We have a good chance at a five-year framework tender from the national postal operator. Their parcel sorters need a brushless AC servo motor with resolver feedback, about 2,000 a year. It starts, stops and reverses small oil-filled gearboxes through every shift. The tender fixes interfaces, not makes, and scores upkeep as well as price, so aim for the middle of the market. Their depots must be able to change bearings and shaft seal with ordinary workshop tools.

The drives stay: 320 V DC bus, 7 A lasting and 22 A for short peaks, one-pole-pair resolver at 7 V and 10 kHz, and a thermistor trip input. The cables stay too. They come down from above and end in M23 plugs, six-pole for power and twelve-pole for signals. We need 6.3 N m held at low speed, 18.5 N m peaks, and 3000 rpm with at least 4 N m left there. The halls reach 40 °C and there's no fan. The motor must be IP65, with gearbox oil standing against the shaft. No holding brake.

It bolts to an IEC 60072 FF115 face: 95 mm spigot, and four M8 screws on a 115 mm circle, put in from the motor's side. The shaft end is 19 mm by 40 mm with a standard keyway. It has to take 600 N across its middle plus 150 N pushing in, and the bearings should last 15,000 hours at that load and full speed. The bay is 110 mm square and 220 mm deep behind the mounting face, connectors included; only the cable plugs may stand out at the top. Keep it under 7 kg, because one person fits it at arm's length.

The designer's answer:

**What the duty asks**

Three things set the size: 6.3 N m without a fan, 18.5 N m peaks, and 600 N on the shaft. The drive's current and voltage set the winding. The tender's weight on upkeep decides how the motor comes apart.

**How wide the frame can be**

Torque grows with the square of the rotor's diameter, so I first try the full 110 mm. With 5.5 mm walls that gives a 99 mm stator. But the M8 screws sit on a 115 mm circle and go in from behind. A 16 mm channel for their 13 mm heads, centred on that circle, reaches in to a radius of 49.5 mm, which would leave no wall at all round such a stator.

A 97 mm frame with an 86 mm stator leaves 5.5 mm of wall behind the channel, even with the channel's middle 1 mm further in. It also still covers the screw heads, whose edges lie 47.2 mm from the centre planes. An M8 x 25 screw goes in straight; a longer one is awkward.

The active length is 80 mm. At 6.3 N m the shear in the air gap is 6.3 / (2π × 0.02535² × 0.08) = 19.5 kPa, a fair load for a motor without a fan.

**Twelve teeth, wound one at a time**

Twelve slots and ten poles give short coil heads. A one-piece stator ring would need fewer parts, but its slot mouths are only 2.2 mm wide at the bore, too narrow for the needle that lays 1 mm wire. So each tooth is its own stack of 160 stamped sheets. It is wound in the open and then joined to its neighbours by a half-round tongue and groove. Copper fills about 40% of the slot.

Each tooth carries 29 turns, with four teeth in series per phase, in star. The torque constant is about 0.91 N m/A, so 7 A gives 6.4 N m. The winding makes 58 V per 1000 rpm between lines, or 58 × 3 × √2 = 246 V peak at 3000 rpm, under the 320 V bus.

The sheet is M400-50A, 0.5 mm thick. Sheet of 0.35 mm would cut iron loss at the 250 Hz of full speed, but takes 229 sheets a tooth. I accept the loss; it is why torque falls to about 4.6 N m at 3000 rpm.

Liners of PET film (an aramid facing isn't in the model yet), and end caps of glass-filled PA6, insulate the iron. A moulded ring roofs the coil heads at each end. The rear one also carries a four-layer board that joins the 24 coil ends. A stamped grid would do the same, but needs its own die and mould.

**A rotor that runs smoothly**

Forty magnet tiles lie in four rows of ten. Twelve slots and ten poles cog 60 times a turn, every 6°, so each row is turned 1.5° from the last to cancel it. At 3000 rpm a 5.7 g tile pulls outward with 0.0057 × 0.0232 × 314² = 13 N. Adhesive and a 0.3 mm glass bandage hold it. The rotor is then 50 mm across in a 51.4 mm bore, a gap of 0.7 mm. Its core is 1 mm DC01 strip, since the flux there is nearly steady.

**Shaft load and bearings**

The 600 N acts 36.5 mm ahead of the front bearing's middle, and the bearings are 111 mm apart. The front one carries 600 × 147.5 / 111 = 797 N and the rear one 197 N. A 6204 rated at 12.7 kN then lasts (12,700 / 797)³ = 4,050 million turns, about 22,000 h at 3000 rpm. The 150 N of thrust is under a fifth of its radial load, too little to count. A 6002, rated at 5.6 kN, is ample at the rear.

The front bearing is fixed, so heat hardly moves the shaft end. A spring preload alone would not hold it: the wave washer gives 53 N against 150 N of thrust. So a circlip holds the inner ring against a collar, and a steel plate clamps the outer ring. Three screws draw the plate up from the front, as the 0.9 mm between it and the winding's cover leaves no room for their heads. The rear bearing floats.

The C45 shaft bends most in the undercut beneath the front bearing's rear edge: 20.8 N m on 19.4 mm is 29 MPa, or 37 MPa together with the peak torque. The circlip groove sees 35 MPa. Even times 3 for a sharp notch, that is at most 111 MPa, and C45 bears about 250 MPa in reversed bending.

**Keeping the stator tight in a hot housing**

Aluminium sheds heat well but grows away from iron. The bore is at least 0.1 mm under the stator. With the housing at 95 °C and the iron at 100 °C, 86 × (23.4 × 75 − 12 × 80) × 10⁻⁶ = 0.07 mm is lost and 0.03 mm is left. I don't trust that with the peak torque, so a 2 mm key takes it: 18.5 / 0.043 = 430 N, about 30 MPa on its flank, where 6063-T6 yields at 170 MPa or more. Epoxy in the notches bonds the stacks too.

Flange and shield sit in the housing on 90 H7/js7 pilots. At worst each is 0.026 mm off centre, against the 0.7 mm gap.

**Castings, extrusion and sheet**

The housing is 6063-T6, sawn from an extrusion that already has the key groove and two shallow grooves in each of two opposite sides. A casting 114 mm long with 1° of draft would taper 2 mm a side in its bore, all to be turned away. Flange and shield are full of ribs, bosses and pockets, and the cover has two plinths, so all three are die-cast in A380. They are machined at seats, faces, outline and holes. Ten thousand motors over the framework can carry the dies. The bearing plate is laser-cut, which needs no tool.

**Water outside, oil at the shaft**

Three O-rings of 1.5 mm cord sit in the pilots, squeezed by 0.3 mm. The screws that join the frame lie outside them. The three bearing-plate screws lie inside, so they get copper rings. The FKM shaft seal's open side faces the gearbox oil. Its track is ground to 19.9 mm, so that the front bearing passes over it without touching.

**Cables from above**

Straight receptacles would have 56 mm for themselves, the plug and the cable's bend. Angled ones point upward and end 191.5 mm behind the mounting face. Three leads of 1.5 mm² run from a latched plug on the board to the power receptacle, and an earth lead from a lug on the shield. Six thin leads serve the resolver. Three thermistor beads, 130 °C, sit under coil heads of all three phases. The leads have slack, so the cover can stand 50 mm off while the plugs are joined.

**Assembly and service**

The wound stator drops into the housing at 180 °C, then the shield goes on. Rotor, bearings and flange go in as one unit from the front, followed by seal, resolver and cover. For new bearings the depot takes off the cover, the resolver's guard, nut and rotor, undoes four flange screws and draws the motor's rotor out. With the seal, the plate's three screws and the circlip out, the flange slides off, and a puller takes the front bearing by the plate behind it; the rear one has 4 mm in front of it for the claws. The resolver's stator can stay clamped and its rotor is keyed, which should keep the zero. If the stator is moved, it must be set again, with DC through the windings. O-rings are renewed at the same time.

**Check against the brief**

- 6.3 N m at 7 A: 6.4 N m calculated, only 1% over; to be tested. The torque with the weakest magnets has to be worked out first; a 30th turn a tooth would add 3%.
- 18.5 N m peak at 22 A: estimated, with saturation, which may take only 7% of 0.91 × 22 = 20 N m; a field calculation must show that before release; to be tested.
- 3000 rpm on 320 V: 246 V from the winding alone, about 260 V estimated with rated current; to be tested. 4 N m there: 4.6 N m estimated; to be tested.
- No fan at 40 °C: to be tested, and the weakest point. Copper loss is 3 × 7² × 0.67 Ω = 98 W. The 0.07 m² of skin sheds about half at 95 °C, so the rest must leave through the flange into the gearbox. Whether it can is open: the operator must tell us how hot the gearbox runs and what heat it takes. If some 50 W is too much, the housing needs fins in the 6.5 mm free on each side.
- IP65 with oil at the shaft: to be tested.
- FF115 face, shaft end, M23 plugs, resolver and thermistor inputs: met, with a 95 mm spigot, four 9 mm holes on 115 mm, a 19 × 40 mm end with 6 mm keyway, six and twelve poles, one pole pair at 7 V and 10 kHz, and PTC beads. There is no brake.
- 600 N and 150 N: met, 111 MPa in the shaft with notch and peak torque, against about 250 MPa; the thrust is 50 N on each plate screw, against about 1 kN of preload.
- 15,000 h: met for fatigue at 22,000 h; grease life at running heat is to be read from the bearing maker's chart before release, and tested.
- Bay: met, 97.1 mm square with the labels and 191.5 mm deep.
- Under 7 kg: I allow 6 kg; to be weighed.
- Depot service: bearings and seal can be reached with ordinary tools; that the resolver keeps its zero is to be tested. The stator can't be replaced alone, since it is shrunk and bonded in.
- Middle price: not costed; parts, dies and winding must be priced before the bid.

design.py (build123d, millimetres) builds the pieces and their assembly, and ends with product, the parts list, where each made piece names the folder of its shop programs. Its other words: bodies: what moves as one, the first standing still; joins: how the copies of a body hold; joints: a tree, each at 0 in the pose drawn; flexible: thin and springy; cables: drawn only; order: each copy with the way it comes from, and how far; show: about six seconds of the product at work; stands: false if it is held, hung or bolted down; mounted: what a wall, door or bench holds; in_place: wound, tied or threaded where it sits; carries: the load of its use; yearly: how many are made in a year; spec: the ratings, loads, sizes and flows of such a product; drives: what moves each axis; tolerances: datums, sizes and fits that matter, by piece. Part 1 of 2:

FILE: design.py
"""Brushless AC servo motor, 97 mm frame: 6.3 N m, 7 A, 3000 rpm, 320 V bus, IP65, with resolver.

Each piece is built about the shaft's axis, its z, which runs from the mounting face (z = 0) to the rear.
"""

import math

from build123d import *


# Frame
FRAME = 97
FLANGE_T = 13.5
SEAM_Z = 127.5  # housing to rear shield
COVER_Z = 155.5  # rear shield to cover
LENGTH = 159
FLANGE_CORNER_D = 130
CORNER_D = 119
EDGE_R, EDGE_BREAK = 1, 0.4
RELIEF_D = 111
RELIEF_END = 99.5
RUNOUT_R = 9
SCOOP_D = 16  # room for the head of an M8 mounting bolt
SCOOP_R = 56.5
SCOOP_END = 54
SIDE_GROOVE_Y = 22
SIDE_GROOVE_W = 9
SIDE_GROOVE_FLOOR = 7
SIDE_GROOVE_DEPTH = 1.5
LEAD_IN = 0.5
CORNERS = (45, 135, 225, 315)

# Mounting face, IEC 60072 FF115
SPIGOT_D = 95
SPIGOT_H = 3
BOLT_CIRCLE = 115
BOLT_HOLE = 9
RECESS_D = 77
RECESS_Z = 0.5
RECESS_SLOPE, RECESS_R = 1.5, 2

# Screws
M3_CLEAR, M4_CLEAR = 3.4, 4.5
M3_CORE, M4_CORE = 2.5, 3.3
M4_SINK = 9.1
TIE_R = 51
TIE_ANGLES = [corner - 11 for corner in CORNERS]
TIE_BORE = 7.5
TIE_SEAT_Z = 5
TIE_THREAD, TIE_DRILL = 14, 18
REAR_TIE_R = 51.7
REAR_TIE_ANGLES = [middle + side * 36 for middle in (90, 270) for side in (-1, 1)]
REAR_TIE_SEAT_Z = SEAM_Z + 5
DOWEL_D, DOWEL_L, DOWEL_ANGLE = 3, 10, 36
DOWEL_TIGHT, DOWEL_PLAY, DOWEL_REAM, DOWEL_DRILL = 0.02, 0.2, DOWEL_L / 2, 6.5
COVER_SCREW_R = 53.5
COVER_THREAD, COVER_DRILL = 10, 13

# The three sealed pilots, for O-rings 87 x 1.5
PILOT_BORE = 90
PILOT_D = PILOT_BORE  # js7 in H7, a transition fit: on it flange and shield centre the rotor in the stator
COVER_PILOT_D = PILOT_BORE - 0.06
PILOT_ID = 84.6
PILOT_L = 6.5
PILOT_DEPTH = 7
O_RING_ID, O_RING_CORD = 87, 1.5
O_GROOVE_D, O_GROOVE_W, O_GROOVE_AT = 87.6, 2, 2

# Die-cast walls, ribs and bosses
DRAFT = math.tan(math.radians(2))
CAST_R, CORE_TIP_R = 1.5, 0.6
RIB_T = 2.4
RIB_ANGLES = range(0, 360, 60)
FLANGE_WALL_Z = 3.5
FLANGE_HUB_D = 53
FLANGE_RIB_Z = 14
HUB_CORE_D, HUB_CORE_R, HUB_CORES = 3, 20.7, 18  # lighten the hub under the bearing
POCKET_WALL, POCKET_R, POCKET_DRAFT = 2, 1.25, 1.5
POCKET_GAP = 33  # the middle of each side stays solid
TIE_BOSS_D = 10.5
BOSS_D = 8
WEB_Z, WEB_T = 131.5, 2.5
SHIELD_HUB_Z = SEAM_Z - PILOT_L
BEARING_HUB_D, RESOLVER_HUB_D = 42, 45
SHIELD_ROOM_D = 88.6
SHIELD_RIB_Z = 141
SHIELD_BAR_W, SHIELD_BAR_CORE = 7, 4  # carries a cover screw
WINDOW_W, WINDOW_L = 10, 22  # in the web, for the power header
GROMMET_HOLE, GROMMET_BORE, GROMMET_D, GROMMET_T = 10, 7, 13, 1.5  # the sensor socket passes through it
GROMMET_R = 33.5

# Seal and bearings
SEAL_D, SEAL_OD, SEAL_W = 20, 35, 6
SEAL_DEPTH, SEAL_TIGHT = 6.8, 0.2
TRACK_D = SEAL_D - 0.1  # within the seal's h11; the front bearing passes over it without touching
SEAL_LIP_D = 31
FRONT_BEARING = (20, 28.6, 47, 14)  # 6204: bore, inner ring, outside, width
FRONT_BEARING_Z = 9
REAR_BEARING = (15, 20.4, 32, 9)  # 6002
REAR_BEARING_Z = 122.5  # leaves 4 for a puller's claws
SEAT_PLAY = 0.01  # H6 bores, k5 journals
PLATE_Z = FRONT_BEARING_Z + FRONT_BEARING[3]
PLATE_NIP = 0.2  # the plate bears on the outer ring, also on one that is 0.12 under width
PLATE_D, PLATE_ID, PLATE_T = 70, 41, 3
PLATE_SCREW_R = 30
PLATE_SCREW_ANGLES = (0, 120, 240)
PLATE_SCREW_BORE = 6.5
PLATE_SCREW_SEAT_Z = 6.5
SEAL_WASHER = (3.2, 6, 0.5)
WAVE_OD, WAVE_ID, WAVE_T, WAVE_H = 31.6, 26.4, 0.4, 1.5
WAVE_PRESS = 0.2  # it stands 3 high when free, and is drawn only this much higher than its gap
WAVE_Z = REAR_BEARING_Z + REAR_BEARING[3]
SHIELD_LIP_D = 26
CIRCLIP_T, CIRCLIP_GROOVE_D, CIRCLIP_GROOVE_W = 1.2, 19, 1.3  # DIN 471

# Stator
TEETH = 12
TOOTH_ANGLE = 360 / TEETH
STATOR_D, STATOR_BORE = 86, 51.4
SHRINK = 0.1  # the least by which the housing's bore is under the stator; 0.03 is left with the housing at 95 C and the iron at 100 C
STATOR_STOP_D, EXTRUDED_BORE = 84.4, 83
STACK_Z, STACK_L = 36.5, 80
STACK_END = STACK_Z + STACK_L
SHEET = 0.5
SHEETS = round(STACK_L / SHEET)
TOOTH_W = 7
YOKE_X, SHOE_X = 37.6, 27.2  # the slot's outer and inner wall
SHOE_ANGLE, SHOE_L, SHOE_TIP_ANGLE = 30, 2.5, 12.5
SLOT_R = 0.55
TONGUE_D, TONGUE_PLAY = 2.2, 0.04
STATOR_KEY, STATOR_KEY_L, STATOR_KEY_ANGLE = 2, 20, 7.5  # DIN 6885; it clocks the stator and bears its torque at any heat
NOTCH_PLAY, KEY_GROOVE_PLAY, KEY_GROOVE_DEPTH, KEY_GROOVE_R = 0.04, 0.2, 1.3, 0.4
PEG_L, PEG_PLAY = 2.5, 0.15
CAP_PEG_D, CAP_PEGS_X = 1.2, (27.1, 37.8)
RING_PEG_D, RING_PEG_R = 1.5, 40.8

# Insulation: a liner wraps each side of a coil and laps the end caps, and a ring roofs the heads at each end
LINER_T, LINER_OVERHANG = 0.25, 2.5
LINER_L = STACK_L + 2 * LINER_OVERHANG
LINER_LIP, LINER_FLAP, LINER_GAP = 3.6, 12, 0.04  # the lip shuts the slot's mouth, the flap parts the phases
CAP_WALL, CAP_SADDLE_R = 1.2, 1.25
CAP_SADDLE_H = LINER_OVERHANG + CAP_SADDLE_R
CAP_OUTER_W, CAP_OUTER_H = 18.2, 8.3
CAP_INNER_LIP, CAP_INNER_H = 1.2, 6.3
CAP_SLIT_W, CAP_SLIT_Z = 1.05, 2.8  # grips an end of the coil
RING_D, RING_ID, RING_BORE = 83.4, 80, 52.4
RING_ROOF_Z, RING_ROOF_T, RING_RIM_H = 8.4, 1.2, 2.5
FUNNEL_MOUTH, FUNNEL_D = 2, 1.2  # leads an end of a coil to its hole in the board
MOULD_DRAFT = 0.6

# Winding: 29 turns a tooth, four teeth in series a phase, in star; 0.91 N m/A hot, 58 V a 1000 rpm cold
WIRE_D, ENAMEL = 1, 0.01  # grade 2 wire is 1.09 over its enamel, which is drawn thinner
WIRE_PITCH = 1.1  # from turn to turn and from layer to layer
LAYERS = (range(0, 9), range(7, -1, -1), range(1, 8), range(4, -1, -1))  # places from the yoke inward
WIRE_X = YOKE_X - LINER_T - WIRE_PITCH / 2
WIRE_Y = TOOTH_W / 2 + LINER_T + WIRE_PITCH / 2
HEAD_R = CAP_SADDLE_R + WIRE_PITCH / 2
JOG, JOG_Z, JOG_R = 1.3, 2.85, 1.5  # each end steps out into its slit
COIL_ENDS = ((WIRE_X + JOG, WIRE_Y), (WIRE_X + JOG, -WIRE_Y - (len(LAYERS) - 1) * WIRE_PITCH))  # start, finish
COIL_LEG_ENDS = (-LINER_OVERHANG, STACK_L + LINER_OVERHANG)

# Wiring board and its power header
BOARD_D, BOARD_ID, BOARD_T, BOARD_PLAY = 80.8, 48, 1.6, 0.2
BOARD_Z = STACK_END + RING_ROOF_Z + RING_ROOF_T
BOARD_TOP = BOARD_Z + BOARD_T
BOARD_LUG_W, BOARD_LUG_X = 3, 39.2  # clocks the board on the ring
COIL_TOP = BOARD_TOP + 0.8 - STACK_Z
COIL_HOLE, PIN_HOLE = 1.4, 1.8
POWER_ANGLE, LEAD_R = 330, 29.5  # where the header stands, on the first tooth
HEADER = (8, 18.5, 10)  # across, along, high
HEADER_PIN_D, HEADER_PINS_Y = 1.6, (-6, 0, 6)
POWER_PLUG_H = 21.6
SHROUD_WALL, SHROUD_FLOOR, LATCH_W, LATCH_T, BARB = 0.9, 2, 4, 0.8, 0.5

# Triple thermistor: a bead in the end cap under the rear head of one coil of each phase
PTC_D, PTC_L, PTC_X, PTC_PLAY = 2.5, 6, 29.5, 0.1
PTC_TEETH = (4, 6, 8)  # phases W, U and V
PTC_Z = CAP_SADDLE_H - PTC_D / 2
PTC_WINDOW_W, PTC_WINDOW_X, PTC_NOTCH_X = 3, (36.9, 39.7), 36.5  # for its leads, in ring and board
SENSOR_L, SENSOR_W, SENSOR_H, SENSOR_PITCH = 14, 5.4, 4, 2  # its in-line plug
SENSOR_R, SENSOR_ANGLE, SENSOR_Y = 35, 180, -3  # on a rib

# Rotor
POLES, MAGNET_ROWS, SKEW = 10, 4, 1.5
CORE_D, CORE_BORE = 43.4, 24
CORE_SHEET = 1  # the rotor carries steady flux, so plain strip of +-0.02 will do; a sheet more or less keeps the core within 0.5 of its length
CORE_SHEETS = round(STACK_L / CORE_SHEET)
CORE_HOLE_D, CORE_HOLE_R, CORE_HOLES = 3.5, 15.5, 10
CORE_RIB_W, CORE_RIB_H, CORE_RIB_R = 1.4, 0.7, 0.3  # the magnets lie between these ribs
MAGNET_T, MAGNET_L, MAGNET_ARC = 3, 19.5, 32
MAGNET_PITCH = STACK_L / MAGNET_ROWS
BOND = 0.02
MAGNET_D = CORE_D + 2 * MAGNET_T
ROTOR_D = 50
BALANCE_D, BALANCE_T, BALANCE_CHAMFER = MAGNET_D - 2 * BOND, 2, 0.3

# Shaft; its end is IEC 60072 19 k6 x 40, with a keyway DIN 6885 and a centre thread DIN 332
END_D, END_L, END_CHAMFER = 19, 40, 1
SHOULDER_Z = -0.5  # a hub seats here, 1 clear of the recess and 1.8 of the seal
TIP_Z = SHOULDER_Z - END_L
KEYWAY_W, KEYWAY_L, KEYWAY_DEPTH = 6, 32, 3.5
CENTRE_D, CENTRE_SINK = 6, 7.5
CENTRE_CORE, CENTRE_THREAD, CENTRE_DRILL = 5, 16, 20
COLLAR_D = 27
KNURL_D = CORE_BORE + 0.05
REAR_SHOULDER_D = 18
UNDERCUT_W, UNDERCUT = 1.5, 0.3
NUT_D, NUT_PITCH, NUT_AF, NUT_H = 12, 1, 15, 2.5
NUT_RELIEF_D, NUT_RELIEF_W = 10.5, 2
SHAFT_END_Z = 153.4
TAIL_CENTRE_D = 4

# Resolver, size 15, and its guard
RESOLVER_Z, RESOLVER_L = 134, 16
RESOLVER_END = RESOLVER_Z + RESOLVER_L
RESOLVER_D, RESOLVER_NECK_D, RESOLVER_BORE = 37, 33, 21
RESOLVER_ROTOR_D, RESOLVER_SHAFT_D = 20.4, 12
RESOLVER_PLAY = 0.02
RESOLVER_STEP_Z = RESOLVER_Z + 11
RESOLVER_KEY, RESOLVER_KEY_L, RESOLVER_KEY_Z = 3, 10, RESOLVER_Z + 7.5  # DIN 6885, in line with the keyway of the shaft's end
RESOLVER_KEY_DEPTH, RESOLVER_KEY_RISE = 1.8, 1.4  # in shaft and hub
OUTLET, OUTLET_R, OUTLET_ANGLE = (5, 8, 5), 18, 90  # the resolver's socket: across, along, high
OUTLET_Z, RESOLVER_PLUG_H = RESOLVER_STEP_Z + 0.5, 9.2
CLAMP_R, CLAMP_ANGLES = 22, (30, 150, 270)
CLEAT_D, CLEAT_T, CLEAT_STEP, CLEAT_HEEL_X = 10, 2, 1, 2.5  # its toe bears on the resolver, its heel on the boss
BOSS_Z = RESOLVER_STEP_Z - CLEAT_STEP
CLAMP_WASHER = (3.1, 6.2, 0.8)  # DIN 127 B
CLAMP_THREAD, CLAMP_DRILL = 7.5, 10
GUARD_WALL, GUARD_GRIP, GUARD_H, GUARD_TOP_D = 1.2, 2.5, 5.2, 26
GUARD_NOTCH_Z = 2.9
GUARD_PLAY = 0.3
EARTH_R, EARTH_ANGLE = 36, 270
EARTH_THREAD, EARTH_DRILL = 7, 9.5
LUG_T, LUG_REACH, LUG_TUBE, LUG_ANGLE = 1.6, 14, 4.2, EARTH_ANGLE + 102
LOCK_WASHER = (4.1, 7.6, 0.9)  # DIN 127 B

# Angled M23 receptacles on the cover
SOCKET_X, SOCKET_Y = 21, -15.5
PLINTH_H, PLINTH_CORE_D, PLINTH_ROOF = 4.5, 29, 3  # holds the blind threads
PLINTH_Z = LENGTH + PLINTH_H
SOCKET_AXIS_H = 16
SOCKET_BASE, SOCKET_BASE_R, SOCKET_BASE_T, SOCKET_PITCH = 35, 4, 3, 28.3  # four M3 on a circle of 40
SOCKET_THREAD, SOCKET_DRILL = 5.8, 6.6
SOCKET_NECK_D, SOCKET_BORE = 19.5, 17
SOCKET_BARREL_D, SOCKET_HEEL = 20, -10.5
SOCKET_SEAM_Y, SOCKET_SEAM = -6, 0.4  # where the mitre crosses the barrel's axis; its width and depth
SOCKET_COLLAR_D, SOCKET_COLLAR_Y = 24, (14, 20)
SOCKET_BAND_Y, SOCKET_BAND_T, SOCKET_BAND_END = (2, 7), 0.4, 2
SOCKET_THREAD_D, SOCKET_MOUTH_Y, SOCKET_MOUTH_D = 23, 35.5, 21.5
SOCKET_FLAT_Y, SOCKET_FLAT_DEPTH = (21.5, 29.5), 0.4
CONTACT_Y = (12.5, 33.5)
GASKET_W, GASKET_R, GASKET_T = 25, 2.5, 1
GASKET_PLAY, GASKET_DEPTH = 0.3, 0.8  # squeezed by a fifth once the base lies on its plinth

# Leads
PHASE_D, SIGNAL_D = 2.2, 0.9
POWER_LAP_Z, POWER_LAP_PITCH, POWER_BEND = 143, 2.3, 7.2
SIGNAL_LAP_Z, SIGNAL_BEND, SIGNAL_TURN = 153.2, 3.2, 4.5
STRAP_W, STRAP_T, STRAP_HEAD, STRAP_ANGLES = 2.5, 1, (3.6, 4.7, 5), (100, 135)  # cable ties on the four power leads

# Labels
LABEL_T, LABEL_R = 0.1, 0.5
LABEL_L, LABEL_W, LABEL_Z = 72, 25, 89
WARNING_SIDE, WARNING_Z = 18, 146


def polar(r, angle):
    return r * math.cos(math.radians(angle)), r * math.sin(math.radians(angle))


def turned_by(point, angle):
    return polar(math.hypot(*point), math.degrees(math.atan2(point[1], point[0])) + angle)


def around(r, angles, z=0):
    return [(*polar(r, angle), z) for angle in angles]


def outline(corners, plane=Plane.XZ):
    """A sketch through corners (x, y), or (x, y, radius) where they are rounded."""
    with BuildSketch() as sketch:
        Polygon(*[corner[:2] for corner in corners], align=None)
        for x, y, radius in (corner for corner in corners if len(corner) == 3):
            fillet(sketch.vertices().sort_by_distance((x, y, 0))[0], radius)
    return plane * sketch.sketch


def frame_outline(corner_d, z, stock=0):
    """The square of the frame, with its corners cut to a circle."""
    with BuildSketch(Plane.XY.offset(z)) as sketch:
        Rectangle(FRAME + 2 * stock, FRAME + 2 * stock)
        Circle(corner_d / 2 + stock, mode=Mode.INTERSECT)
        fillet(sketch.vertices(), EDGE_R + stock)
    return sketch.sketch


def side_groove(side, y, depth=SIDE_GROOVE_DEPTH):
    """Corners of a groove in the side x = side * FRAME / 2, run out 2 beyond it."""
    flank = (SIDE_GROOVE_W - SIDE_GROOVE_FLOOR) / 2 / SIDE_GROOVE_DEPTH
    floor, mouth = SIDE_GROOVE_FLOOR / 2, SIDE_GROOVE_FLOOR / 2 + flank * (depth + 2)
    inner, outer = side * (FRAME / 2 - depth), side * (FRAME / 2 + 2)
    return [(outer, y - side * mouth), (outer, y + side * mouth), (inner, y + side * floor), (inner, y - side * floor)]


SIDE_GROOVES = [(side, y) for side in (1, -1) for y in (SIDE_GROOVE_Y, -SIDE_GROOVE_Y)]


def pin(d, z0, z1, *tip_radius):
    """A cone that is d across at z0 and widens by the draft toward z1."""
    with BuildPart() as cone:
        revolve(bore([(d / 2, z0, *tip_radius), (d / 2 + DRAFT * abs(z1 - z0), z1)]), Axis.Z)
    return cone.part


def rib(r0, r1, floor, top):
    half, root = RIB_T / 2, RIB_T / 2 + DRAFT * (top - floor)
    with BuildPart() as web:
        extrude(outline([(-root, floor), (root, floor), (half, top), (-half, top)], Plane.YZ.offset(r0)), r1 - r0, dir=(1, 0, 0))
    return web.part


def blind_hole(d, core, thread, drill, z, way):
    """A tapped or reamed hole from the face at z, along way (1 or -1), ending in the drill's point."""
    profile = [(0, 0), (d / 2, 0), (d / 2, thread), (core / 2, thread), (core / 2, drill), (0, drill + 0.18 * core)]
    with BuildPart() as hole:
        revolve(outline([(r, z + way * depth) for r, depth in profile]), Axis.Z)
    return hole.part


def countersink(d, sink, face, far):
    """A hole from face to far, sunk at 90 degrees."""
    with BuildPart() as hole:
        revolve(bore([(sink / 2, face), (d / 2, face + math.copysign(sink - d, far - face) / 2), (d / 2, far)]), Axis.Z)
    return hole.part


def pilot(z, way, d=PILOT_D):
    """Outside of a pilot with its O-ring groove, from its root on the face at z to its tip."""
    r, floor = d / 2, O_GROOVE_D / 2
    steps = [(r, 0), (r, O_GROOVE_AT), (floor, O_GROOVE_AT), (floor, O_GROOVE_AT + O_GROOVE_W), (r, O_GROOVE_AT + O_GROOVE_W), (r, PILOT_L - LEAD_IN), (r - LEAD_IN, PILOT_L)]
    return [(radius, z + way * along) for radius, along in steps]


def pilot_bore(z, way):
    """The bore for a pilot, with a lead-in of 27 degrees for its O-ring."""
    r = PILOT_BORE / 2
    return [(r + LEAD_IN, z), (r, z + way * 2 * LEAD_IN), (r, z + way * PILOT_DEPTH)]


def bore(profile):
    """The room inside a turned profile."""
    return outline([(0, profile[0][1]), *profile, (0, profile[-1][1])])


# ---------------------------------------------------------------- frame

HUB_Z = PLATE_Z - PLATE_NIP
FRONT_SEAT_R = (FRONT_BEARING[2] + SEAT_PLAY) / 2
FLANGE_SPIGOT = [(SPIGOT_D / 2 - LEAD_IN, -SPIGOT_H), (SPIGOT_D / 2, LEAD_IN - SPIGOT_H), (SPIGOT_D / 2, 0)]
FLANGE_RECESS = [(RECESS_D / 2, -SPIGOT_H), (RECESS_D / 2 - RECESS_SLOPE, RECESS_Z, RECESS_R)]
FLANGE_SEAL_SEAT = [(SEAL_OD / 2 + 0.3, RECESS_Z), (SEAL_OD / 2, RECESS_Z + 0.8), (SEAL_OD / 2, RECESS_Z + SEAL_DEPTH), (SEAL_LIP_D / 2, RECESS_Z + SEAL_DEPTH), (SEAL_LIP_D / 2, FRONT_BEARING_Z)]
FLANGE_BEARING_SEAT = [(FRONT_SEAT_R + LEAD_IN, HUB_Z), (FRONT_SEAT_R, HUB_Z - LEAD_IN), (FRONT_SEAT_R, FRONT_BEARING_Z)]


def corner_pockets(corner_d, inner_d, solid, mouth, floor):
    """Pockets in a casting's corners, between its walls and round the shapes that stay solid."""
    with BuildPart() as pockets:
        with BuildSketch(Plane.XY.offset(mouth)) as plan:
            Rectangle(FRAME - 2 * POCKET_WALL, FRAME - 2 * POCKET_WALL)
            Circle(corner_d / 2 - POCKET_WALL, mode=Mode.INTERSECT)
            Circle(inner_d / 2, mode=Mode.SUBTRACT)
            with PolarLocations(FRAME / 2, 4):
                Rectangle(FRAME / 4, POCKET_GAP, mode=Mode.SUBTRACT)
            add(solid, mode=Mode.SUBTRACT)
            fillet(plan.vertices(), POCKET_R)
        extrude(amount=floor - mouth)
    drafted = [pocket.draft(pocket.faces() - pocket.faces().filter_by(Plane.XY), Plane.XY.offset(mouth), -POCKET_DRAFT) for pocket in pockets.solids()]
    return [pocket.fillet(CORE_TIP_R, pocket.faces().sort_by(Axis.Z)[0].edges()) for pocket in drafted]


def flange_room():
    """The cored back of the flange: all between hub and pilot but ribs and bosses, and the corners round their holes."""
    top = PLATE_Z + 1
    wall = [(PILOT_ID / 2 - DRAFT * (FLANGE_T + PILOT_L - FLANGE_WALL_Z), FLANGE_WALL_Z, CAST_R), (PILOT_ID / 2 + DRAFT * (top - FLANGE_T - PILOT_L), top)]
    with BuildSketch() as bosses:
        with Locations(around(SCOOP_R, CORNERS)):
            Circle(SCOOP_D / 2)
        with Locations(around(TIE_R, TIE_ANGLES)):
            Circle(TIE_BOSS_D / 2)
    with BuildPart() as room:
        revolve(outline([(FLANGE_HUB_D / 2, top), (FLANGE_HUB_D / 2 + DRAFT * (top - FLANGE_WALL_Z), FLANGE_WALL_Z, CAST_R), *wall]), Axis.Z)
        for angle in RIB_ANGLES:
            add(rib(FLANGE_HUB_D / 2 - 1, PILOT_ID / 2 + 1, FLANGE_WALL_Z - 1, FLANGE_RIB_Z), rotation=(0, 0, angle), mode=Mode.SUBTRACT)
        with Locations(around(PLATE_SCREW_R, PLATE_SCREW_ANGLES) + around(FLANGE_HUB_D / 2, PLATE_SCREW_ANGLES)):
            add(pin(BOSS_D, top + 1, FLANGE_WALL_Z - 1), mode=Mode.SUBTRACT)
        with Locations(around(HUB_CORE_R, range(0, 360, 360 // HUB_CORES))):
            add(pin(HUB_CORE_D, FLANGE_WALL_Z, FRONT_BEARING_Z + 1, CORE_TIP_R))
        add(corner_pockets(RELIEF_D + POCKET_WALL, PILOT_BORE + POCKET_WALL, bosses.sketch, FLANGE_T + 1, FLANGE_WALL_Z))
    return room.part


def make_flange():
    with BuildPart() as flange:
        extrude(frame_outline(FLANGE_CORNER_D, 0), FLANGE_T)
        chamfer(flange.edges().group_by(Axis.Z)[0], EDGE_BREAK)
        revolve(bore(FLANGE_SPIGOT), Axis.Z)
        revolve(bore(pilot(FLANGE_T, 1)), Axis.Z)
        with Locations((0, 0, HUB_Z)):
            Cylinder(PLATE_SCREW_R + BOSS_D / 2 + 2, HUB_Z - FLANGE_T, align=(Align.CENTER, Align.CENTER, Align.MAX))
        add(flange_room(), mode=Mode.SUBTRACT)
        for profile in (FLANGE_RECESS, FLANGE_SEAL_SEAT, FLANGE_BEARING_SEAT):
            revolve(bore(profile), Axis.Z, mode=Mode.SUBTRACT)
        with Locations(around(BOLT_CIRCLE / 2, CORNERS)):
            add(countersink(BOLT_HOLE, BOLT_HOLE + 2 * EDGE_BREAK, 0, FLANGE_T), mode=Mode.SUBTRACT)
        with Locations(Plane.YX.offset(SPIGOT_H)):
            with Locations([(y, x) for x, y, _ in around(TIE_R, TIE_ANGLES)]):
                CounterBoreHole(M4_CLEAR / 2, TIE_BORE / 2, SPIGOT_H + TIE_SEAT_Z)
            with Locations([(y, x) for x, y, _ in around(PLATE_SCREW_R, PLATE_SCREW_ANGLES)]):
                CounterBoreHole(M3_CLEAR / 2, PLATE_SCREW_BORE / 2, SPIGOT_H + PLATE_SCREW_SEAT_Z)
    return flange.part


STATOR_SEAT_R = (STATOR_D - SHRINK) / 2
HOUSING_FRONT_BORE = [*pilot_bore(FLANGE_T, 1), (STATOR_STOP_D / 2, FLANGE_T + PILOT_DEPTH), (STATOR_STOP_D / 2, STACK_Z)]
HOUSING_REAR_BORE = [*pilot_bore(SEAM_Z, -1), (STATOR_SEAT_R + LEAD_IN, SEAM_Z - PILOT_DEPTH), (STATOR_SEAT_R, SEAM_Z - PILOT_DEPTH - 2 * LEAD_IN), (STATOR_SEAT_R, STACK_Z)]
STATOR_UNDERCUT = (STACK_Z, STACK_Z + UNDERCUT_W)  # lets the sharp edge of the first sheet down onto its shoulder


def housing_section(z=0):
    """The outside of the extrusion."""
    with BuildSketch() as section:
        add(frame_outline(CORNER_D, 0))
        for side, y in SIDE_GROOVES:
            Polygon(*side_groove(side, y), align=None, mode=Mode.SUBTRACT)
    return Plane.XY.offset(z) * section.sketch


def housing_hollow(z=0):
    """The inside of the extrusion, with the groove for the stator's key."""
    with BuildSketch() as hollow:
        Circle(EXTRUDED_BORE / 2)
        RectangleRounded(STATOR_D / 2 + KEY_GROOVE_DEPTH, STATOR_KEY + KEY_GROOVE_PLAY, KEY_GROOVE_R, POWER_ANGLE + STATOR_KEY_ANGLE, (Align.MIN, Align.CENTER))
    return Plane.XY.offset(z) * hollow.sketch


def make_housing():
    outer = RELIEF_D / 2 + RUNOUT_R
    with BuildPart() as housing:
        extrude(frame_outline(CORNER_D, FLANGE_T), SEAM_Z - FLANGE_T)
        chamfer(housing.edges().group_by(Axis.Z)[-1], EDGE_BREAK)
        extrude(housing_section(FLANGE_T), SEAM_Z - FLANGE_T, dir=(0, 0, 1), mode=Mode.INTERSECT)
        extrude(housing_hollow(FLANGE_T), SEAM_Z - FLANGE_T, dir=(0, 0, 1), mode=Mode.SUBTRACT)
        relief = [(RELIEF_D / 2, FLANGE_T), (outer + 1, FLANGE_T), (outer + 1, RELIEF_END + RUNOUT_R), (RELIEF_D / 2, RELIEF_END + RUNOUT_R, RUNOUT_R)]
        revolve(outline(relief), Axis.Z, mode=Mode.SUBTRACT)
        with BuildPart(mode=Mode.PRIVATE) as scoop:
            revolve(outline([(0, FLANGE_T), (SCOOP_D / 2, FLANGE_T), (SCOOP_D / 2, SCOOP_END - SCOOP_D / 2), (0, SCOOP_END - SCOOP_D / 2)]), Axis.Z)
            with Locations((0, 0, SCOOP_END - SCOOP_D / 2)):
                Sphere(SCOOP_D / 2)
        for corner in CORNERS:
            add(Pos(SCOOP_R, 0) * scoop.part, rotation=(0, 0, corner), mode=Mode.SUBTRACT)
        for profile in (HOUSING_FRONT_BORE, HOUSING_REAR_BORE):
            revolve(bore(profile), Axis.Z, mode=Mode.SUBTRACT)
        revolve(bore([(STATOR_SEAT_R + UNDERCUT, z) for z in STATOR_UNDERCUT]), Axis.Z, mode=Mode.SUBTRACT)
        with Locations(around(TIE_R, TIE_ANGLES)):
            add(blind_hole(4, M4_CORE, TIE_THREAD, TIE_DRILL, FLANGE_T, 1), mode=Mode.SUBTRACT)
        with Locations(around(REAR_TIE_R, REAR_TIE_ANGLES)):
            add(blind_hole(4, M4_CORE, TIE_THREAD, TIE_DRILL, SEAM_Z, -1), mode=Mode.SUBTRACT)
        with Locations(around(REAR_TIE_R, [DOWEL_ANGLE])):
            add(blind_hole(DOWEL_D - DOWEL_TIGHT, DOWEL_D - 0.2, DOWEL_REAM, DOWEL_DRILL, SEAM_Z, -1), mode=Mode.SUBTRACT)
    return housing.part


REAR_SEAT_R = (REAR_BEARING[2] + SEAT_PLAY) / 2
RESOLVER_SEAT_R = (RESOLVER_D + RESOLVER_PLAY) / 2
SHIELD_BEARING_SEAT = [(REAR_SEAT_R + LEAD_IN, SHIELD_HUB_Z), (REAR_SEAT_R, SHIELD_HUB_Z + 2 * LEAD_IN), (REAR_SEAT_R, WAVE_Z + WAVE_H), (SHIELD_LIP_D / 2, WAVE_Z + WAVE_H), (SHIELD_LIP_D / 2, RESOLVER_Z)]
SHIELD_RESOLVER_SEAT = [(RESOLVER_SEAT_R + LEAD_IN, BOSS_Z), (RESOLVER_SEAT_R, BOSS_Z - LEAD_IN), (RESOLVER_SEAT_R, RESOLVER_Z)]
TOOTH_ANGLES = [POWER_ANGLE + k * TOOTH_ANGLE for k in range(TEETH)]
PTC_ANGLES = [TOOTH_ANGLES[k] for k in PTC_TEETH]
GROMMET_SPOT = (*polar(GROMMET_R, PTC_ANGLES[1]), WEB_Z + WEB_T)


def shield_front_room():
    """The cored front of the shield, and the openings for power header and grommet in its web."""
    mouth = SHIELD_HUB_Z - 2
    lean = DRAFT * (WEB_Z - mouth)
    with BuildPart() as room:
        revolve(outline([(BEARING_HUB_D / 2 - lean, mouth), (PILOT_ID / 2, mouth), (PILOT_ID / 2 - lean, WEB_Z, CAST_R), (BEARING_HUB_D / 2, WEB_Z, CAST_R)]), Axis.Z)
        with BuildSketch(Plane.XY.offset(WEB_Z)):
            with PolarLocations(LEAD_R, 1, POWER_ANGLE):
                RectangleRounded(WINDOW_W, WINDOW_L, CAST_R)
        extrude(amount=WEB_T, taper=POCKET_DRAFT)
        with Locations(GROMMET_SPOT):
            add(pin(GROMMET_HOLE, 0, -WEB_T))
        with Locations(around(COVER_SCREW_R - 1, CORNERS)):
            add(pin(SHIELD_BAR_CORE, COVER_Z - COVER_DRILL - 2.5, SEAM_Z - 1, CORE_TIP_R))
    return room.part


def shield_rear_room(top=BOSS_Z):
    """The cored back of the shield: all but ribs, hub and bosses, the last two of which end at top, and the corners beside the cover screws."""
    floor, mouth = WEB_Z + WEB_T, COVER_Z + 1
    with BuildSketch() as solid:
        with PolarLocations(COVER_SCREW_R, 4, CORNERS[0]):
            Rectangle(FRAME / 4, SHIELD_BAR_W)
        with Locations([(side * FRAME / 2, y / 2) for side, y in SIDE_GROOVES]):
            Rectangle(FRAME / 4, SIDE_GROOVE_Y + SIDE_GROOVE_W)
    with BuildPart() as room:
        hub = [(RESOLVER_HUB_D / 2, top), (RESOLVER_HUB_D / 2 + DRAFT * (top - floor), floor, CAST_R)]
        wall = [(SHIELD_ROOM_D / 2 - DRAFT * (mouth - floor), floor, CAST_R), (SHIELD_ROOM_D / 2, mouth)]
        revolve(bore([*hub, *wall]), Axis.Z)
        for angle in RIB_ANGLES:
            add(rib(RESOLVER_HUB_D / 2 - 1, SHIELD_ROOM_D / 2 + 1, floor - 1, SHIELD_RIB_Z), rotation=(0, 0, angle), mode=Mode.SUBTRACT)
        with Locations(around(CLAMP_R, CLAMP_ANGLES) + around(EARTH_R, [EARTH_ANGLE])):
            add(pin(BOSS_D, top, floor - 1), mode=Mode.SUBTRACT)
        add(corner_pockets(CORNER_D, PILOT_BORE + 2 * POCKET_WALL, solid.sketch, mouth, REAR_TIE_SEAT_Z))
    return room.part


def shield_groove(side, y):
    """A side groove, which deepens toward the rear by one degree of draft"""
    with BuildPart() as groove:
        for z in (SEAM_Z - 2, COVER_Z + 2):
            with BuildSketch(Plane.XY.offset(z)):
                Polygon(*side_groove(side, y, SIDE_GROOVE_DEPTH + DRAFT / 2 * (z - SEAM_Z)), align=None)
        loft(ruled=True)
    return groove.part


def make_rear_shield():
    with BuildPart() as shield:
        extrude(frame_outline(CORNER_D, SEAM_Z), COVER_Z - SEAM_Z)
        chamfer(shield.edges().group_by(Axis.Z)[-1], EDGE_BREAK)
        revolve(bore(pilot(SEAM_Z, -1)), Axis.Z)
        add([shield_front_room(), shield_rear_room()], mode=Mode.SUBTRACT)
        add([shield_groove(side, y) for side, y in SIDE_GROOVES], mode=Mode.SUBTRACT)
        for profile in (SHIELD_BEARING_SEAT, SHIELD_RESOLVER_SEAT, pilot_bore(COVER_Z, -1)):
            revolve(bore(profile), Axis.Z, mode=Mode.SUBTRACT)
        with Locations(around(REAR_TIE_R, REAR_TIE_ANGLES, SEAM_Z)):
            Hole(M4_CLEAR / 2)
        with Locations(around(REAR_TIE_R, [DOWEL_ANGLE], SEAM_Z)):
            Hole((DOWEL_D + DOWEL_PLAY) / 2)
        with Locations(around(COVER_SCREW_R, CORNERS)):
            add(blind_hole(4, M4_CORE, COVER_THREAD, COVER_DRILL, COVER_Z, -1), mode=Mode.SUBTRACT)
        with Locations(around(CLAMP_R, CLAMP_ANGLES)):
            add(blind_hole(3, M3_CORE, CLAMP_THREAD, CLAMP_DRILL, BOSS_Z, -1), mode=Mode.SUBTRACT)
        with Locations(around(EARTH_R, [EARTH_ANGLE])):
            add(blind_hole(4, M4_CORE, EARTH_THREAD, EARTH_DRILL, BOSS_Z, -1), mode=Mode.SUBTRACT)
    return shield.part


SOCKETS = [(-SOCKET_X, SOCKET_Y), (SOCKET_X, SOCKET_Y)]  # power, signal
SOCKET_HOLES = [(x * SOCKET_PITCH / 2, y * SOCKET_PITCH / 2) for x in (-1, 1) for y in (-1, 1)]
SOCKET_SCREWS = [(x + dx, y + dy) for x, y in SOCKETS for dx, dy in SOCKET_HOLES]


def cover_room():
    """The cored inside of the cover's pilot and plinths, and the two wire holes with their rounded mouths."""
    r, core, roof = SOCKET_BORE / 2, PLINTH_CORE_D / 2, PLINTH_Z - PLINTH_ROOF
    with BuildPart() as wire_hole:
        revolve(bore([(core, COVER_Z - 1), (core - DRAFT * (roof - COVER_Z + 1), roof, CAST_R), (r + DRAFT * PLINTH_ROOF, roof, 1), (r, PLINTH_Z - GASKET_DEPTH)]), Axis.Z)
    with BuildPart() as room:
        add(pin(PILOT_ID, COVER_Z, COVER_Z - PILOT_L - 2, CORE_TIP_R))
        with Locations(SOCKETS):
            add(wire_hole.part)
    return room.part


def plinths():
    """The two seats of the receptacles, each with a recess for its gasket."""
    lean = PLINTH_H * math.tan(math.radians(POCKET_DRAFT))
    with BuildPart() as seats:
        with BuildSketch(Plane.XY.offset(LENGTH)):
            with Locations(SOCKETS):
                RectangleRounded(SOCKET_BASE + 2 * lean, SOCKET_BASE + 2 * lean, SOCKET_BASE_R + lean)
        extrude(amount=PLINTH_H, taper=POCKET_DRAFT)
        roots = seats.edges().group_by(Axis.Z)[0]
        with Locations((0, SOCKET_Y, LENGTH)):
            Box(2 * SOCKET_X + SOCKET_BASE + 4, SOCKET_BASE + 4, 1, align=(Align.CENTER, Align.CENTER, Align.MAX))
        fillet(roots, CORE_TIP_R)
        with BuildSketch(Plane.XY.offset(PLINTH_Z)):
            with Locations(SOCKETS):
                RectangleRounded(GASKET_W + 2 * GASKET_PLAY, GASKET_W + 2 * GASKET_PLAY, GASKET_R + GASKET_PLAY)
        extrude(amount=-GASKET_DEPTH, mode=Mode.SUBTRACT)
    return seats.part


def make_rear_cover():
    with BuildPart() as cover:
        extrude(frame_outline(CORNER_D, COVER_Z), LENGTH - COVER_Z)
        chamfer(cover.edges().group_by(Axis.Z)[-1], EDGE_BREAK)
        revolve(bore(pilot(COVER_Z, -1, COVER_PILOT_D)), Axis.Z)
        add(plinths())
        add(cover_room(), mode=Mode.SUBTRACT)
        with Locations(around(COVER_SCREW_R, CORNERS)):
            add(countersink(M4_CLEAR, M4_SINK, LENGTH, COVER_Z), mode=Mode.SUBTRACT)
        with Locations(SOCKET_SCREWS):
            add(blind_hole(3, M3_CORE, SOCKET_THREAD, SOCKET_DRILL, PLINTH_Z, -1), mode=Mode.SUBTRACT)
    return cover.part


def make_bearing_plate():
    with BuildPart() as plate:
        with BuildSketch():
            Circle(PLATE_D / 2)
            Circle(PLATE_ID / 2, mode=Mode.SUBTRACT)
        extrude(amount=PLATE_T)
        with Locations(around(PLATE_SCREW_R, PLATE_SCREW_ANGLES, PLATE_T)):
            Hole(3 / 2)
    return plate.part


def make_rating_label():
    with BuildPart() as label:
        with BuildSketch():
            RectangleRounded(LABEL_L, LABEL_W, LABEL_R)
        extrude(amount=LABEL_T)
    return label.part


WARNING_CORNERS = [(*polar(WARNING_SIDE / math.sqrt(3), angle), LABEL_R) for angle in (60, 180, 300)]


def make_warning_label():
    with BuildPart() as label:
        extrude(outline(WARNING_CORNERS, Plane.XY), LABEL_T, dir=(0, 0, 1))
    return label.part


# ---------------------------------------------------------------- stator; a tooth points along x


def on_shoe(along, off=0):
    """A point along the back of the shoe from the tooth's flank, and off it into the slot."""
    x, y = turned_by((off, along), SHOE_ANGLE)
    return SHOE_X + x, TOOTH_W / 2 + y


def beside_middle(x, off):
    """The point at x that lies off the middle line of the slot."""
    half = math.radians(TOOTH_ANGLE / 2)
    return x, x * math.tan(half) - off / math.cos(half)


def mirrored(corners):
    """Corners on one side of the x axis, and back along the other."""
    return [*corners, *[(x, -y, *radius) for x, y, *radius in reversed(corners)]]


LAMINATION_HOLES = [*((x, CAP_PEG_D + PEG_PLAY) for x in CAP_PEGS_X), (RING_PEG_R, RING_PEG_D + PEG_PLAY)]


def make_stator_lamination():
    half, beyond = TOOTH_ANGLE / 2, STATOR_D / 2 + 5
    flank = [polar(beyond, half), beside_middle(YOKE_X, 0), (YOKE_X, TOOTH_W / 2, SLOT_R), (SHOE_X, TOOTH_W / 2, SLOT_R), on_shoe(SHOE_L), polar(STATOR_BORE / 2, SHOE_TIP_ANGLE)]
    with BuildPart() as lamination:
        with BuildSketch():
            add(outline(mirrored(flank), Plane.XY))
            Circle(STATOR_D / 2, mode=Mode.INTERSECT)
            Circle(STATOR_BORE / 2, mode=Mode.SUBTRACT)
            with Locations(polar(RING_PEG_R, half)):
                Circle(TONGUE_D / 2)
            with Locations(polar(RING_PEG_R, -half)):
                Circle((TONGUE_D + TONGUE_PLAY) / 2, mode=Mode.SUBTRACT)
            with PolarLocations(STATOR_D / 2, 1, STATOR_KEY_ANGLE):
                Rectangle(STATOR_KEY, STATOR_KEY + NOTCH_PLAY, mode=Mode.SUBTRACT)
            for x, d in LAMINATION_HOLES:
                with Locations((x, 0)):
                    Circle(d / 2, mode=Mode.SUBTRACT)
        extrude(amount=SHEET)
    return lamination.part


def make_slot_liner():
    inner_r, flank, half = SLOT_R - LINER_T, TOOTH_W / 2, TOOTH_ANGLE / 2
    fold = beside_middle(YOKE_X, LINER_GAP)
    flap = [(fold[0] + dx, fold[1] + dy) for dx, dy in (turned_by((-LINER_FLAP, -off), half) for off in (0, LINER_T))]
    on_iron = [flap[0], (*fold, SLOT_R), (YOKE_X, flank, SLOT_R), (SHOE_X, flank, SLOT_R), on_shoe(LINER_LIP)]
    on_wire = [
        on_shoe(LINER_LIP, LINER_T), (SHOE_X + LINER_T * math.tan(math.radians(45 - SHOE_ANGLE / 2)), flank + LINER_T, inner_r),
        (YOKE_X - LINER_T, flank + LINER_T, inner_r), (*beside_middle(YOKE_X - LINER_T, LINER_GAP + LINER_T), inner_r), flap[1],
    ]
    with BuildPart() as liner:
        extrude(outline(on_iron + on_wire, Plane.XY), LINER_L, dir=(0, 0, 1))
    return liner.part


def make_end_cap():
    """Its saddle and walls stand behind the ends of the liners."""
    lean, flank, lip = CAP_OUTER_H * math.tan(math.radians(MOULD_DRAFT)), TOOTH_W / 2, on_shoe(CAP_INNER_LIP)
    with BuildPart() as cap:
        with BuildSketch():
            with Locations((YOKE_X + CAP_WALL / 2, 0)):
                Rectangle(CAP_WALL, CAP_OUTER_W)
        extrude(amount=CAP_OUTER_H, taper=MOULD_DRAFT)
        with BuildSketch():
            Polygon(*mirrored([(SHOE_X, flank), lip, (0, lip[1])]), align=None)
            Circle(SHOE_X - CAP_WALL, mode=Mode.SUBTRACT)
        extrude(amount=CAP_INNER_H, taper=MOULD_DRAFT)
        saddle = [(-flank, 0), (flank, 0), (flank, CAP_SADDLE_H, CAP_SADDLE_R), (-flank, CAP_SADDLE_H, CAP_SADDLE_R)]
        extrude(outline(saddle, Plane.YZ.offset(SHOE_X - CAP_WALL / 2)), YOKE_X - SHOE_X + CAP_WALL, dir=(1, 0, 0))
        bed, floor = (PTC_D + PTC_PLAY) / 2, PTC_Z - PTC_D / 2  # for a thermistor's bead, open through the outer wall
        groove = [(-bed, floor, PTC_D / 2), (bed, floor, PTC_D / 2), (bed + lean, CAP_OUTER_H), (-bed - lean, CAP_OUTER_H)]
        extrude(outline(groove, Plane.YZ.offset(PTC_X - PTC_PLAY)), STATOR_D / 2 - PTC_X, dir=(1, 0, 0), mode=Mode.SUBTRACT)
        for _, y in COIL_ENDS:
            half = CAP_SLIT_W / 2
            slit = [(y - half, CAP_SLIT_Z), (y + half, CAP_SLIT_Z), (y + half + lean, CAP_OUTER_H), (y - half - lean, CAP_OUTER_H)]
            extrude(outline(slit, Plane.YZ.offset(YOKE_X)), CAP_WALL, dir=(1, 0, 0), mode=Mode.SUBTRACT)
        with BuildSketch():
            with Locations([(x, 0) for x in CAP_PEGS_X]):
                Circle(CAP_PEG_D / 2)
        extrude(amount=-PEG_L, taper=MOULD_DRAFT)
    return cap.part


def coil_legs():
    """The straight legs in the order of winding, down one flank and up the other: x, y, and the radius of the bends at their ends.

    The wire steps along the tooth on the rear head. It climbs a layer on the front one, but onto the short last layer on the rear one.
    """
    legs = []
    for layer, places in enumerate(LAYERS):
        for place in places:
            climbs = place == places[-1] and layer < len(LAYERS) - 2
            for side, level in ((1, layer), (-1, layer + climbs)):
                legs.append((WIRE_X - place * WIRE_PITCH, side * (WIRE_Y + level * WIRE_PITCH), HEAD_R + level * WIRE_PITCH))
    return legs


def coil_crowns():
    """The z of each head's flat crown, front and rear by turns."""
    legs = coil_legs()
    return [COIL_LEG_ENDS[k % 2] + (1 if k % 2 else -1) * max(leg[2], after[2]) for k, (leg, after) in enumerate(zip(legs, legs[1:]))]


def make_coil():
    legs, crowns = coil_legs(), coil_crowns()
    with BuildPart() as coil:
        with BuildLine() as wire:
            for x, y in COIL_ENDS:
                FilletPolyline((x, y, COIL_TOP), (x, y, STACK_L + JOG_Z + JOG), (WIRE_X, y, STACK_L + JOG_Z), (WIRE_X, y, COIL_LEG_ENDS[0]), radius=JOG_R)
            for k, crown in enumerate(crowns):
                (*leg, r0), (*after, r1) = legs[k:k + 2]
                a, b, up = Vector(*leg, crown), Vector(*after, crown), Vector(0, 0, 1 if k % 2 else -1)
                across = (b - a).normalized()
                TangentArc(a - up * r0, a + across * r0, tangent=up)
                Line(a + across * r0, b - across * r1)
                TangentArc(b - across * r1, b - up * r1, tangent=across)
                if k < len(crowns) - 1:
                    Line(b - up * r1, Vector(*after, crowns[k + 1]) + up * r1)
        path = wire.wire()
        with BuildSketch(Plane(path @ 0, z_dir=(0, 0, -1))):
            Circle(WIRE_D / 2 + ENAMEL)
        sweep(path=path, clean=False)
    return coil.part


COIL_END_SPOTS = [turned_by(end, angle) for angle in TOOTH_ANGLES for end in COIL_ENDS]


def ring_room():
    """The inside of a retaining ring, and the openings in its roof."""
    top, lean = RING_ROOF_Z + RING_ROOF_T, RING_ROOF_Z * math.tan(math.radians(MOULD_DRAFT))
    with BuildPart() as room:
        revolve(bore([(RING_ID / 2, 0), (RING_ID / 2 - lean, RING_ROOF_Z), (RING_BORE / 2, RING_ROOF_Z), (RING_BORE / 2, top)]), Axis.Z)
        with Locations([(x, y, RING_ROOF_Z) for x, y in COIL_END_SPOTS]):
            Cone(FUNNEL_MOUTH / 2, FUNNEL_D / 2, RING_ROOF_T, align=(Align.CENTER, Align.CENTER, Align.MIN))
        with BuildSketch(Plane.XY.offset(RING_ROOF_Z)):
            with Locations([Rot(0, 0, angle) * Pos(sum(PTC_WINDOW_X) / 2, 0) for angle in PTC_ANGLES]):
                RectangleRounded(PTC_WINDOW_X[1] - PTC_WINDOW_X[0], PTC_WINDOW_W, 0.5)
        extrude(amount=RING_ROOF_T)
    return room.part


def make_retaining_ring():
    """A cup over the coil heads; at the rear, its rim and lug locate the board."""
    seat, rim = RING_ROOF_Z + RING_ROOF_T, (BOARD_D + BOARD_PLAY) / 2
    top = seat + RING_RIM_H
    with BuildPart() as ring:
        revolve(bore([(RING_D / 2, 0), (RING_D / 2 - top * math.tan(math.radians(MOULD_DRAFT)), top), (rim + 0.3, top), (rim, top - 0.5), (rim, seat)]), Axis.Z)
        with Locations(Rot(0, 0, POWER_ANGLE) * Pos(BOARD_LUG_X, 0, seat)):
            Box(rim + 0.3 - BOARD_LUG_X, BOARD_LUG_W, BOARD_T, align=(Align.MIN, Align.CENTER, Align.MIN))
        add(ring_room(), mode=Mode.SUBTRACT)
        with BuildSketch():
            with PolarLocations(RING_PEG_R, TEETH):
                Circle(RING_PEG_D / 2)
        extrude(amount=-PEG_L, taper=MOULD_DRAFT)
    return ring.part


HEADER_PIN_SPOTS = [turned_by((LEAD_R, y), POWER_ANGLE) for y in HEADER_PINS_Y]


def board_outline():
    """The rim, notched for the ring's lug and the thermistor's leads."""
    notches = [(POWER_ANGLE, BOARD_LUG_X - BOARD_PLAY - 0.5, BOARD_LUG_W + BOARD_PLAY), *[(angle, PTC_NOTCH_X, PTC_WINDOW_W) for angle in PTC_ANGLES]]
    with BuildSketch() as rim:
        Circle(BOARD_D / 2)
        for angle, x, width in notches:
            with PolarLocations(x, 1, angle):
                RectangleRounded(BOARD_D / 4, width, 1, align=(Align.MIN, Align.CENTER), mode=Mode.SUBTRACT)
    return rim.sketch


def make_wiring_board():
    with BuildPart() as board:
        with BuildSketch():
            add(board_outline())
            Circle(BOARD_ID / 2, mode=Mode.SUBTRACT)
            with Locations(COIL_END_SPOTS):
                Circle(COIL_HOLE / 2, mode=Mode.SUBTRACT)
            with Locations(HEADER_PIN_SPOTS):
                Circle(PIN_HOLE / 2, mode=Mode.SUBTRACT)
        extrude(amount=BOARD_T)
    return board.part

# ---------------------------------------------------------------- rotor

FRONT_JOURNAL_D = FRONT_BEARING[0] + SEAT_PLAY
REAR_JOURNAL_D = REAR_BEARING[0] + SEAT_PLAY
RESOLVER_JOURNAL_D = RESOLVER_SHAFT_D - RESOLVER_PLAY
COLLAR_END = STACK_Z - BALANCE_T
KNURL_END = STACK_END + BALANCE_T + LEAD_IN
NUT_RELIEF_Z = RESOLVER_END - NUT_RELIEF_W - 0.2
CIRCLIP_GROOVE = (CIRCLIP_GROOVE_D, FRONT_BEARING_Z - CIRCLIP_GROOVE_W, CIRCLIP_GROOVE_W)  # floor diameter, from, width
FRONT_UNDERCUTS = [(END_D - 2 * UNDERCUT, SHOULDER_Z - UNDERCUT_W, UNDERCUT_W), (FRONT_BEARING[0] - 2 * UNDERCUT, PLATE_Z - UNDERCUT_W, UNDERCUT_W)]
REAR_UNDERCUTS = [(NUT_RELIEF_D, NUT_RELIEF_Z, NUT_RELIEF_W), (RESOLVER_SHAFT_D - 2 * UNDERCUT, RESOLVER_Z, UNDERCUT_W), (REAR_BEARING[0] - 2 * UNDERCUT, REAR_BEARING_Z, UNDERCUT_W)]
KEYWAYS = [  # width, length, middle, floor's distance from the axis
    (KEYWAY_W, KEYWAY_L, TIP_Z + END_L / 2, END_D / 2 - KEYWAY_DEPTH),
    (RESOLVER_KEY, RESOLVER_KEY_L, RESOLVER_KEY_Z, RESOLVER_SHAFT_D / 2 - RESOLVER_KEY_DEPTH),
]
SHAFT_FRONT = [
    (END_D / 2 - END_CHAMFER, TIP_Z), (END_D / 2, TIP_Z + END_CHAMFER), (END_D / 2, SHOULDER_Z),
    (TRACK_D / 2, SHOULDER_Z), (TRACK_D / 2, FRONT_BEARING_Z - 1), (FRONT_JOURNAL_D / 2, FRONT_BEARING_Z - 1), (FRONT_JOURNAL_D / 2, PLATE_Z),
    (COLLAR_D / 2 - LEAD_IN, PLATE_Z), (COLLAR_D / 2, PLATE_Z + LEAD_IN), (COLLAR_D / 2, COLLAR_END),
]
SHAFT_REAR = [
    (NUT_D / 2 - 0.8, SHAFT_END_Z), (NUT_D / 2, SHAFT_END_Z - 0.8), (NUT_D / 2, NUT_RELIEF_Z + 1), (RESOLVER_JOURNAL_D / 2, NUT_RELIEF_Z + 1), (RESOLVER_JOURNAL_D / 2, RESOLVER_Z),
    (REAR_JOURNAL_D / 2 - LEAD_IN, RESOLVER_Z), (REAR_JOURNAL_D / 2, RESOLVER_Z - 2 * LEAD_IN), (REAR_JOURNAL_D / 2, REAR_BEARING_Z),
    (REAR_SHOULDER_D / 2, REAR_BEARING_Z), (REAR_SHOULDER_D / 2, KNURL_END), (KNURL_D / 2 - LEAD_IN, KNURL_END), (KNURL_D / 2, KNURL_END - LEAD_IN), (KNURL_D / 2, COLLAR_END),
]


def make_shaft():
    with BuildPart() as shaft:
        revolve(bore(SHAFT_FRONT + SHAFT_REAR[::-1]), Axis.Z)
        for d, z, width in (CIRCLIP_GROOVE, *FRONT_UNDERCUTS, *REAR_UNDERCUTS):
            revolve(outline([(d / 2, z), (COLLAR_D, z), (COLLAR_D, z + width), (d / 2, z + width)]), Axis.Z, mode=Mode.SUBTRACT)
        add(blind_hole(CENTRE_D, CENTRE_CORE, CENTRE_THREAD, CENTRE_DRILL, TIP_Z, 1), mode=Mode.SUBTRACT)
        for d, z, way in ((CENTRE_SINK, TIP_Z, 1), (TAIL_CENTRE_D, SHAFT_END_Z, -1)):  # centres of 60 degrees
            revolve(outline([(0, z), (d / 2, z), (0, z + way * d / 2 * math.sqrt(3))]), Axis.Z, mode=Mode.SUBTRACT)
        for width, length, middle, floor in KEYWAYS:
            with BuildSketch(Plane((0, floor, middle), x_dir=(0, 0, 1), z_dir=(0, 1, 0))):
                SlotOverall(length, width)
            extrude(amount=width, mode=Mode.SUBTRACT)
    return shaft.part


def make_rotor_lamination():
    with BuildPart() as lamination:
        with BuildSketch():
            Circle(CORE_D / 2)
            with PolarLocations(CORE_D / 2, POLES, 180 / POLES):
                RectangleRounded(2 * CORE_RIB_H, CORE_RIB_W, CORE_RIB_R)
            Circle(CORE_BORE / 2, mode=Mode.SUBTRACT)
            with PolarLocations(CORE_HOLE_R, CORE_HOLES):
                Circle(CORE_HOLE_D / 2, mode=Mode.SUBTRACT)
        extrude(amount=CORE_SHEET)
    return lamination.part


def make_balance_ring():
    with BuildPart() as ring:
        with BuildSketch():
            Circle(BALANCE_D / 2)
            Circle(CORE_BORE / 2, mode=Mode.SUBTRACT)
        extrude(amount=BALANCE_T)
        chamfer(ring.edges().filter_by(GeomType.CIRCLE), BALANCE_CHAMFER)
    return ring.part


def make_magnet():
    """Its middle lies on x."""
    section = [(CORE_D / 2 + BOND, 0), (MAGNET_D / 2, 0), (MAGNET_D / 2, MAGNET_L), (CORE_D / 2 + BOND, MAGNET_L)]
    with BuildPart() as magnet:
        revolve(outline(section, Plane.XZ.rotated((0, 0, -MAGNET_ARC / 2))), Axis.Z, MAGNET_ARC)
    return magnet.part


def sleeve(inner_d, outer_d, length):
    with BuildPart() as tube:
        with BuildSketch():
            Circle(outer_d / 2)
            Circle(inner_d / 2, mode=Mode.SUBTRACT)
        extrude(amount=length)
    return tube.part


def make_bandage():
    return sleeve(MAGNET_D, ROTOR_D, STACK_L + 2 * BALANCE_T)


# ---------------------------------------------------------------- resolver


def shroud(across, along, high):
    """The socket of a plug, standing on z = 0. A barb on its +x side takes the plug's latch, and a slot opposite its key."""
    with BuildPart() as socket:
        Box(across, along, high, align=(Align.CENTER, Align.CENTER, Align.MIN))
        with Locations((0, 0, SHROUD_FLOOR)):
            Box(across - 2 * SHROUD_WALL, along - 2 * SHROUD_WALL, high, align=(Align.CENTER, Align.CENTER, Align.MIN), mode=Mode.SUBTRACT)
            Box(across / 2 - SHROUD_WALL / 2, LATCH_W / 2, high, align=(Align.MAX, Align.CENTER, Align.MIN), mode=Mode.SUBTRACT)
        extrude(outline([(across / 2, high - 2), (across / 2 + BARB, high - 2), (across / 2, high - 0.5)]), LATCH_W / 2, both=True)
    return socket.part


def latched_plug(across, along, high, top):
    """The plug for a shroud, as it sits in it; its leads leave sideways, along +y."""
    wall, arm = across / 2, across / 2 + BARB + 0.05
    latch = [(wall, top), (arm + LATCH_T, top), (arm + LATCH_T, high - 3), (arm, high - 3), (wall + 0.05, high - 2.4), (wall + 0.05, high - 2), (arm, high - 2), (arm, top - 1), (wall, top - 1)]
    with BuildPart() as plug:
        with Locations((0, 0, high)):
            Box(across, along, top - high, align=(Align.CENTER, Align.CENTER, Align.MIN))
            Box(across - 2 * SHROUD_WALL, along - 2 * SHROUD_WALL, high - SHROUD_FLOOR, align=(Align.CENTER, Align.CENTER, Align.MAX))
            Box(across / 2 - SHROUD_WALL / 2, LATCH_W / 2, high - SHROUD_FLOOR, align=(Align.MAX, Align.CENTER, Align.MAX))
        extrude(outline(latch), LATCH_W / 2, both=True)
    return plug.part


def make_resolver_stator():
    step = RESOLVER_STEP_Z - RESOLVER_Z
    with BuildPart() as stator:
        case = [(RESOLVER_D / 2 - 0.3, 0), (RESOLVER_D / 2, 0.3), (RESOLVER_D / 2, step), (RESOLVER_NECK_D / 2, step), (RESOLVER_NECK_D / 2, RESOLVER_L - 0.3), (RESOLVER_NECK_D / 2 - 0.3, RESOLVER_L)]
        revolve(outline([(RESOLVER_BORE / 2, 0), *case, (RESOLVER_BORE / 2, RESOLVER_L)]), Axis.Z)
        with Locations((OUTLET_R, 0, OUTLET_Z - RESOLVER_Z)):
            Box(*OUTLET, align=(Align.CENTER, Align.CENTER, Align.MIN), mode=Mode.SUBTRACT)
            add(shroud(*OUTLET))
    return stator.part


def make_resolver_rotor():
    with BuildPart() as rotor:
        add(sleeve(RESOLVER_SHAFT_D, RESOLVER_ROTOR_D, RESOLVER_L))
        with Locations((0, 0, RESOLVER_L / 2)):  # between its poles and its rotary transformer
            add(sleeve(RESOLVER_ROTOR_D - 3, RESOLVER_ROTOR_D + 1, 2), mode=Mode.SUBTRACT)
        Box(RESOLVER_KEY, RESOLVER_SHAFT_D / 2 + RESOLVER_KEY_RISE, RESOLVER_L, align=(Align.CENTER, Align.MIN, Align.MIN), mode=Mode.SUBTRACT)
    return rotor.part


def make_cleat():
    """Its toe points along -x, and bears on z = 0."""
    with BuildPart() as cleat:
        with Locations((0, 0, -CLEAT_STEP)):
            add(sleeve(3.2, CLEAT_D, CLEAT_STEP + CLEAT_T))
        with Locations((CLEAT_HEEL_X, 0, 0)):
            Box(CLEAT_D, CLEAT_D, CLEAT_STEP, align=(Align.MAX, Align.CENTER, Align.MAX), mode=Mode.SUBTRACT)
    return cleat.part
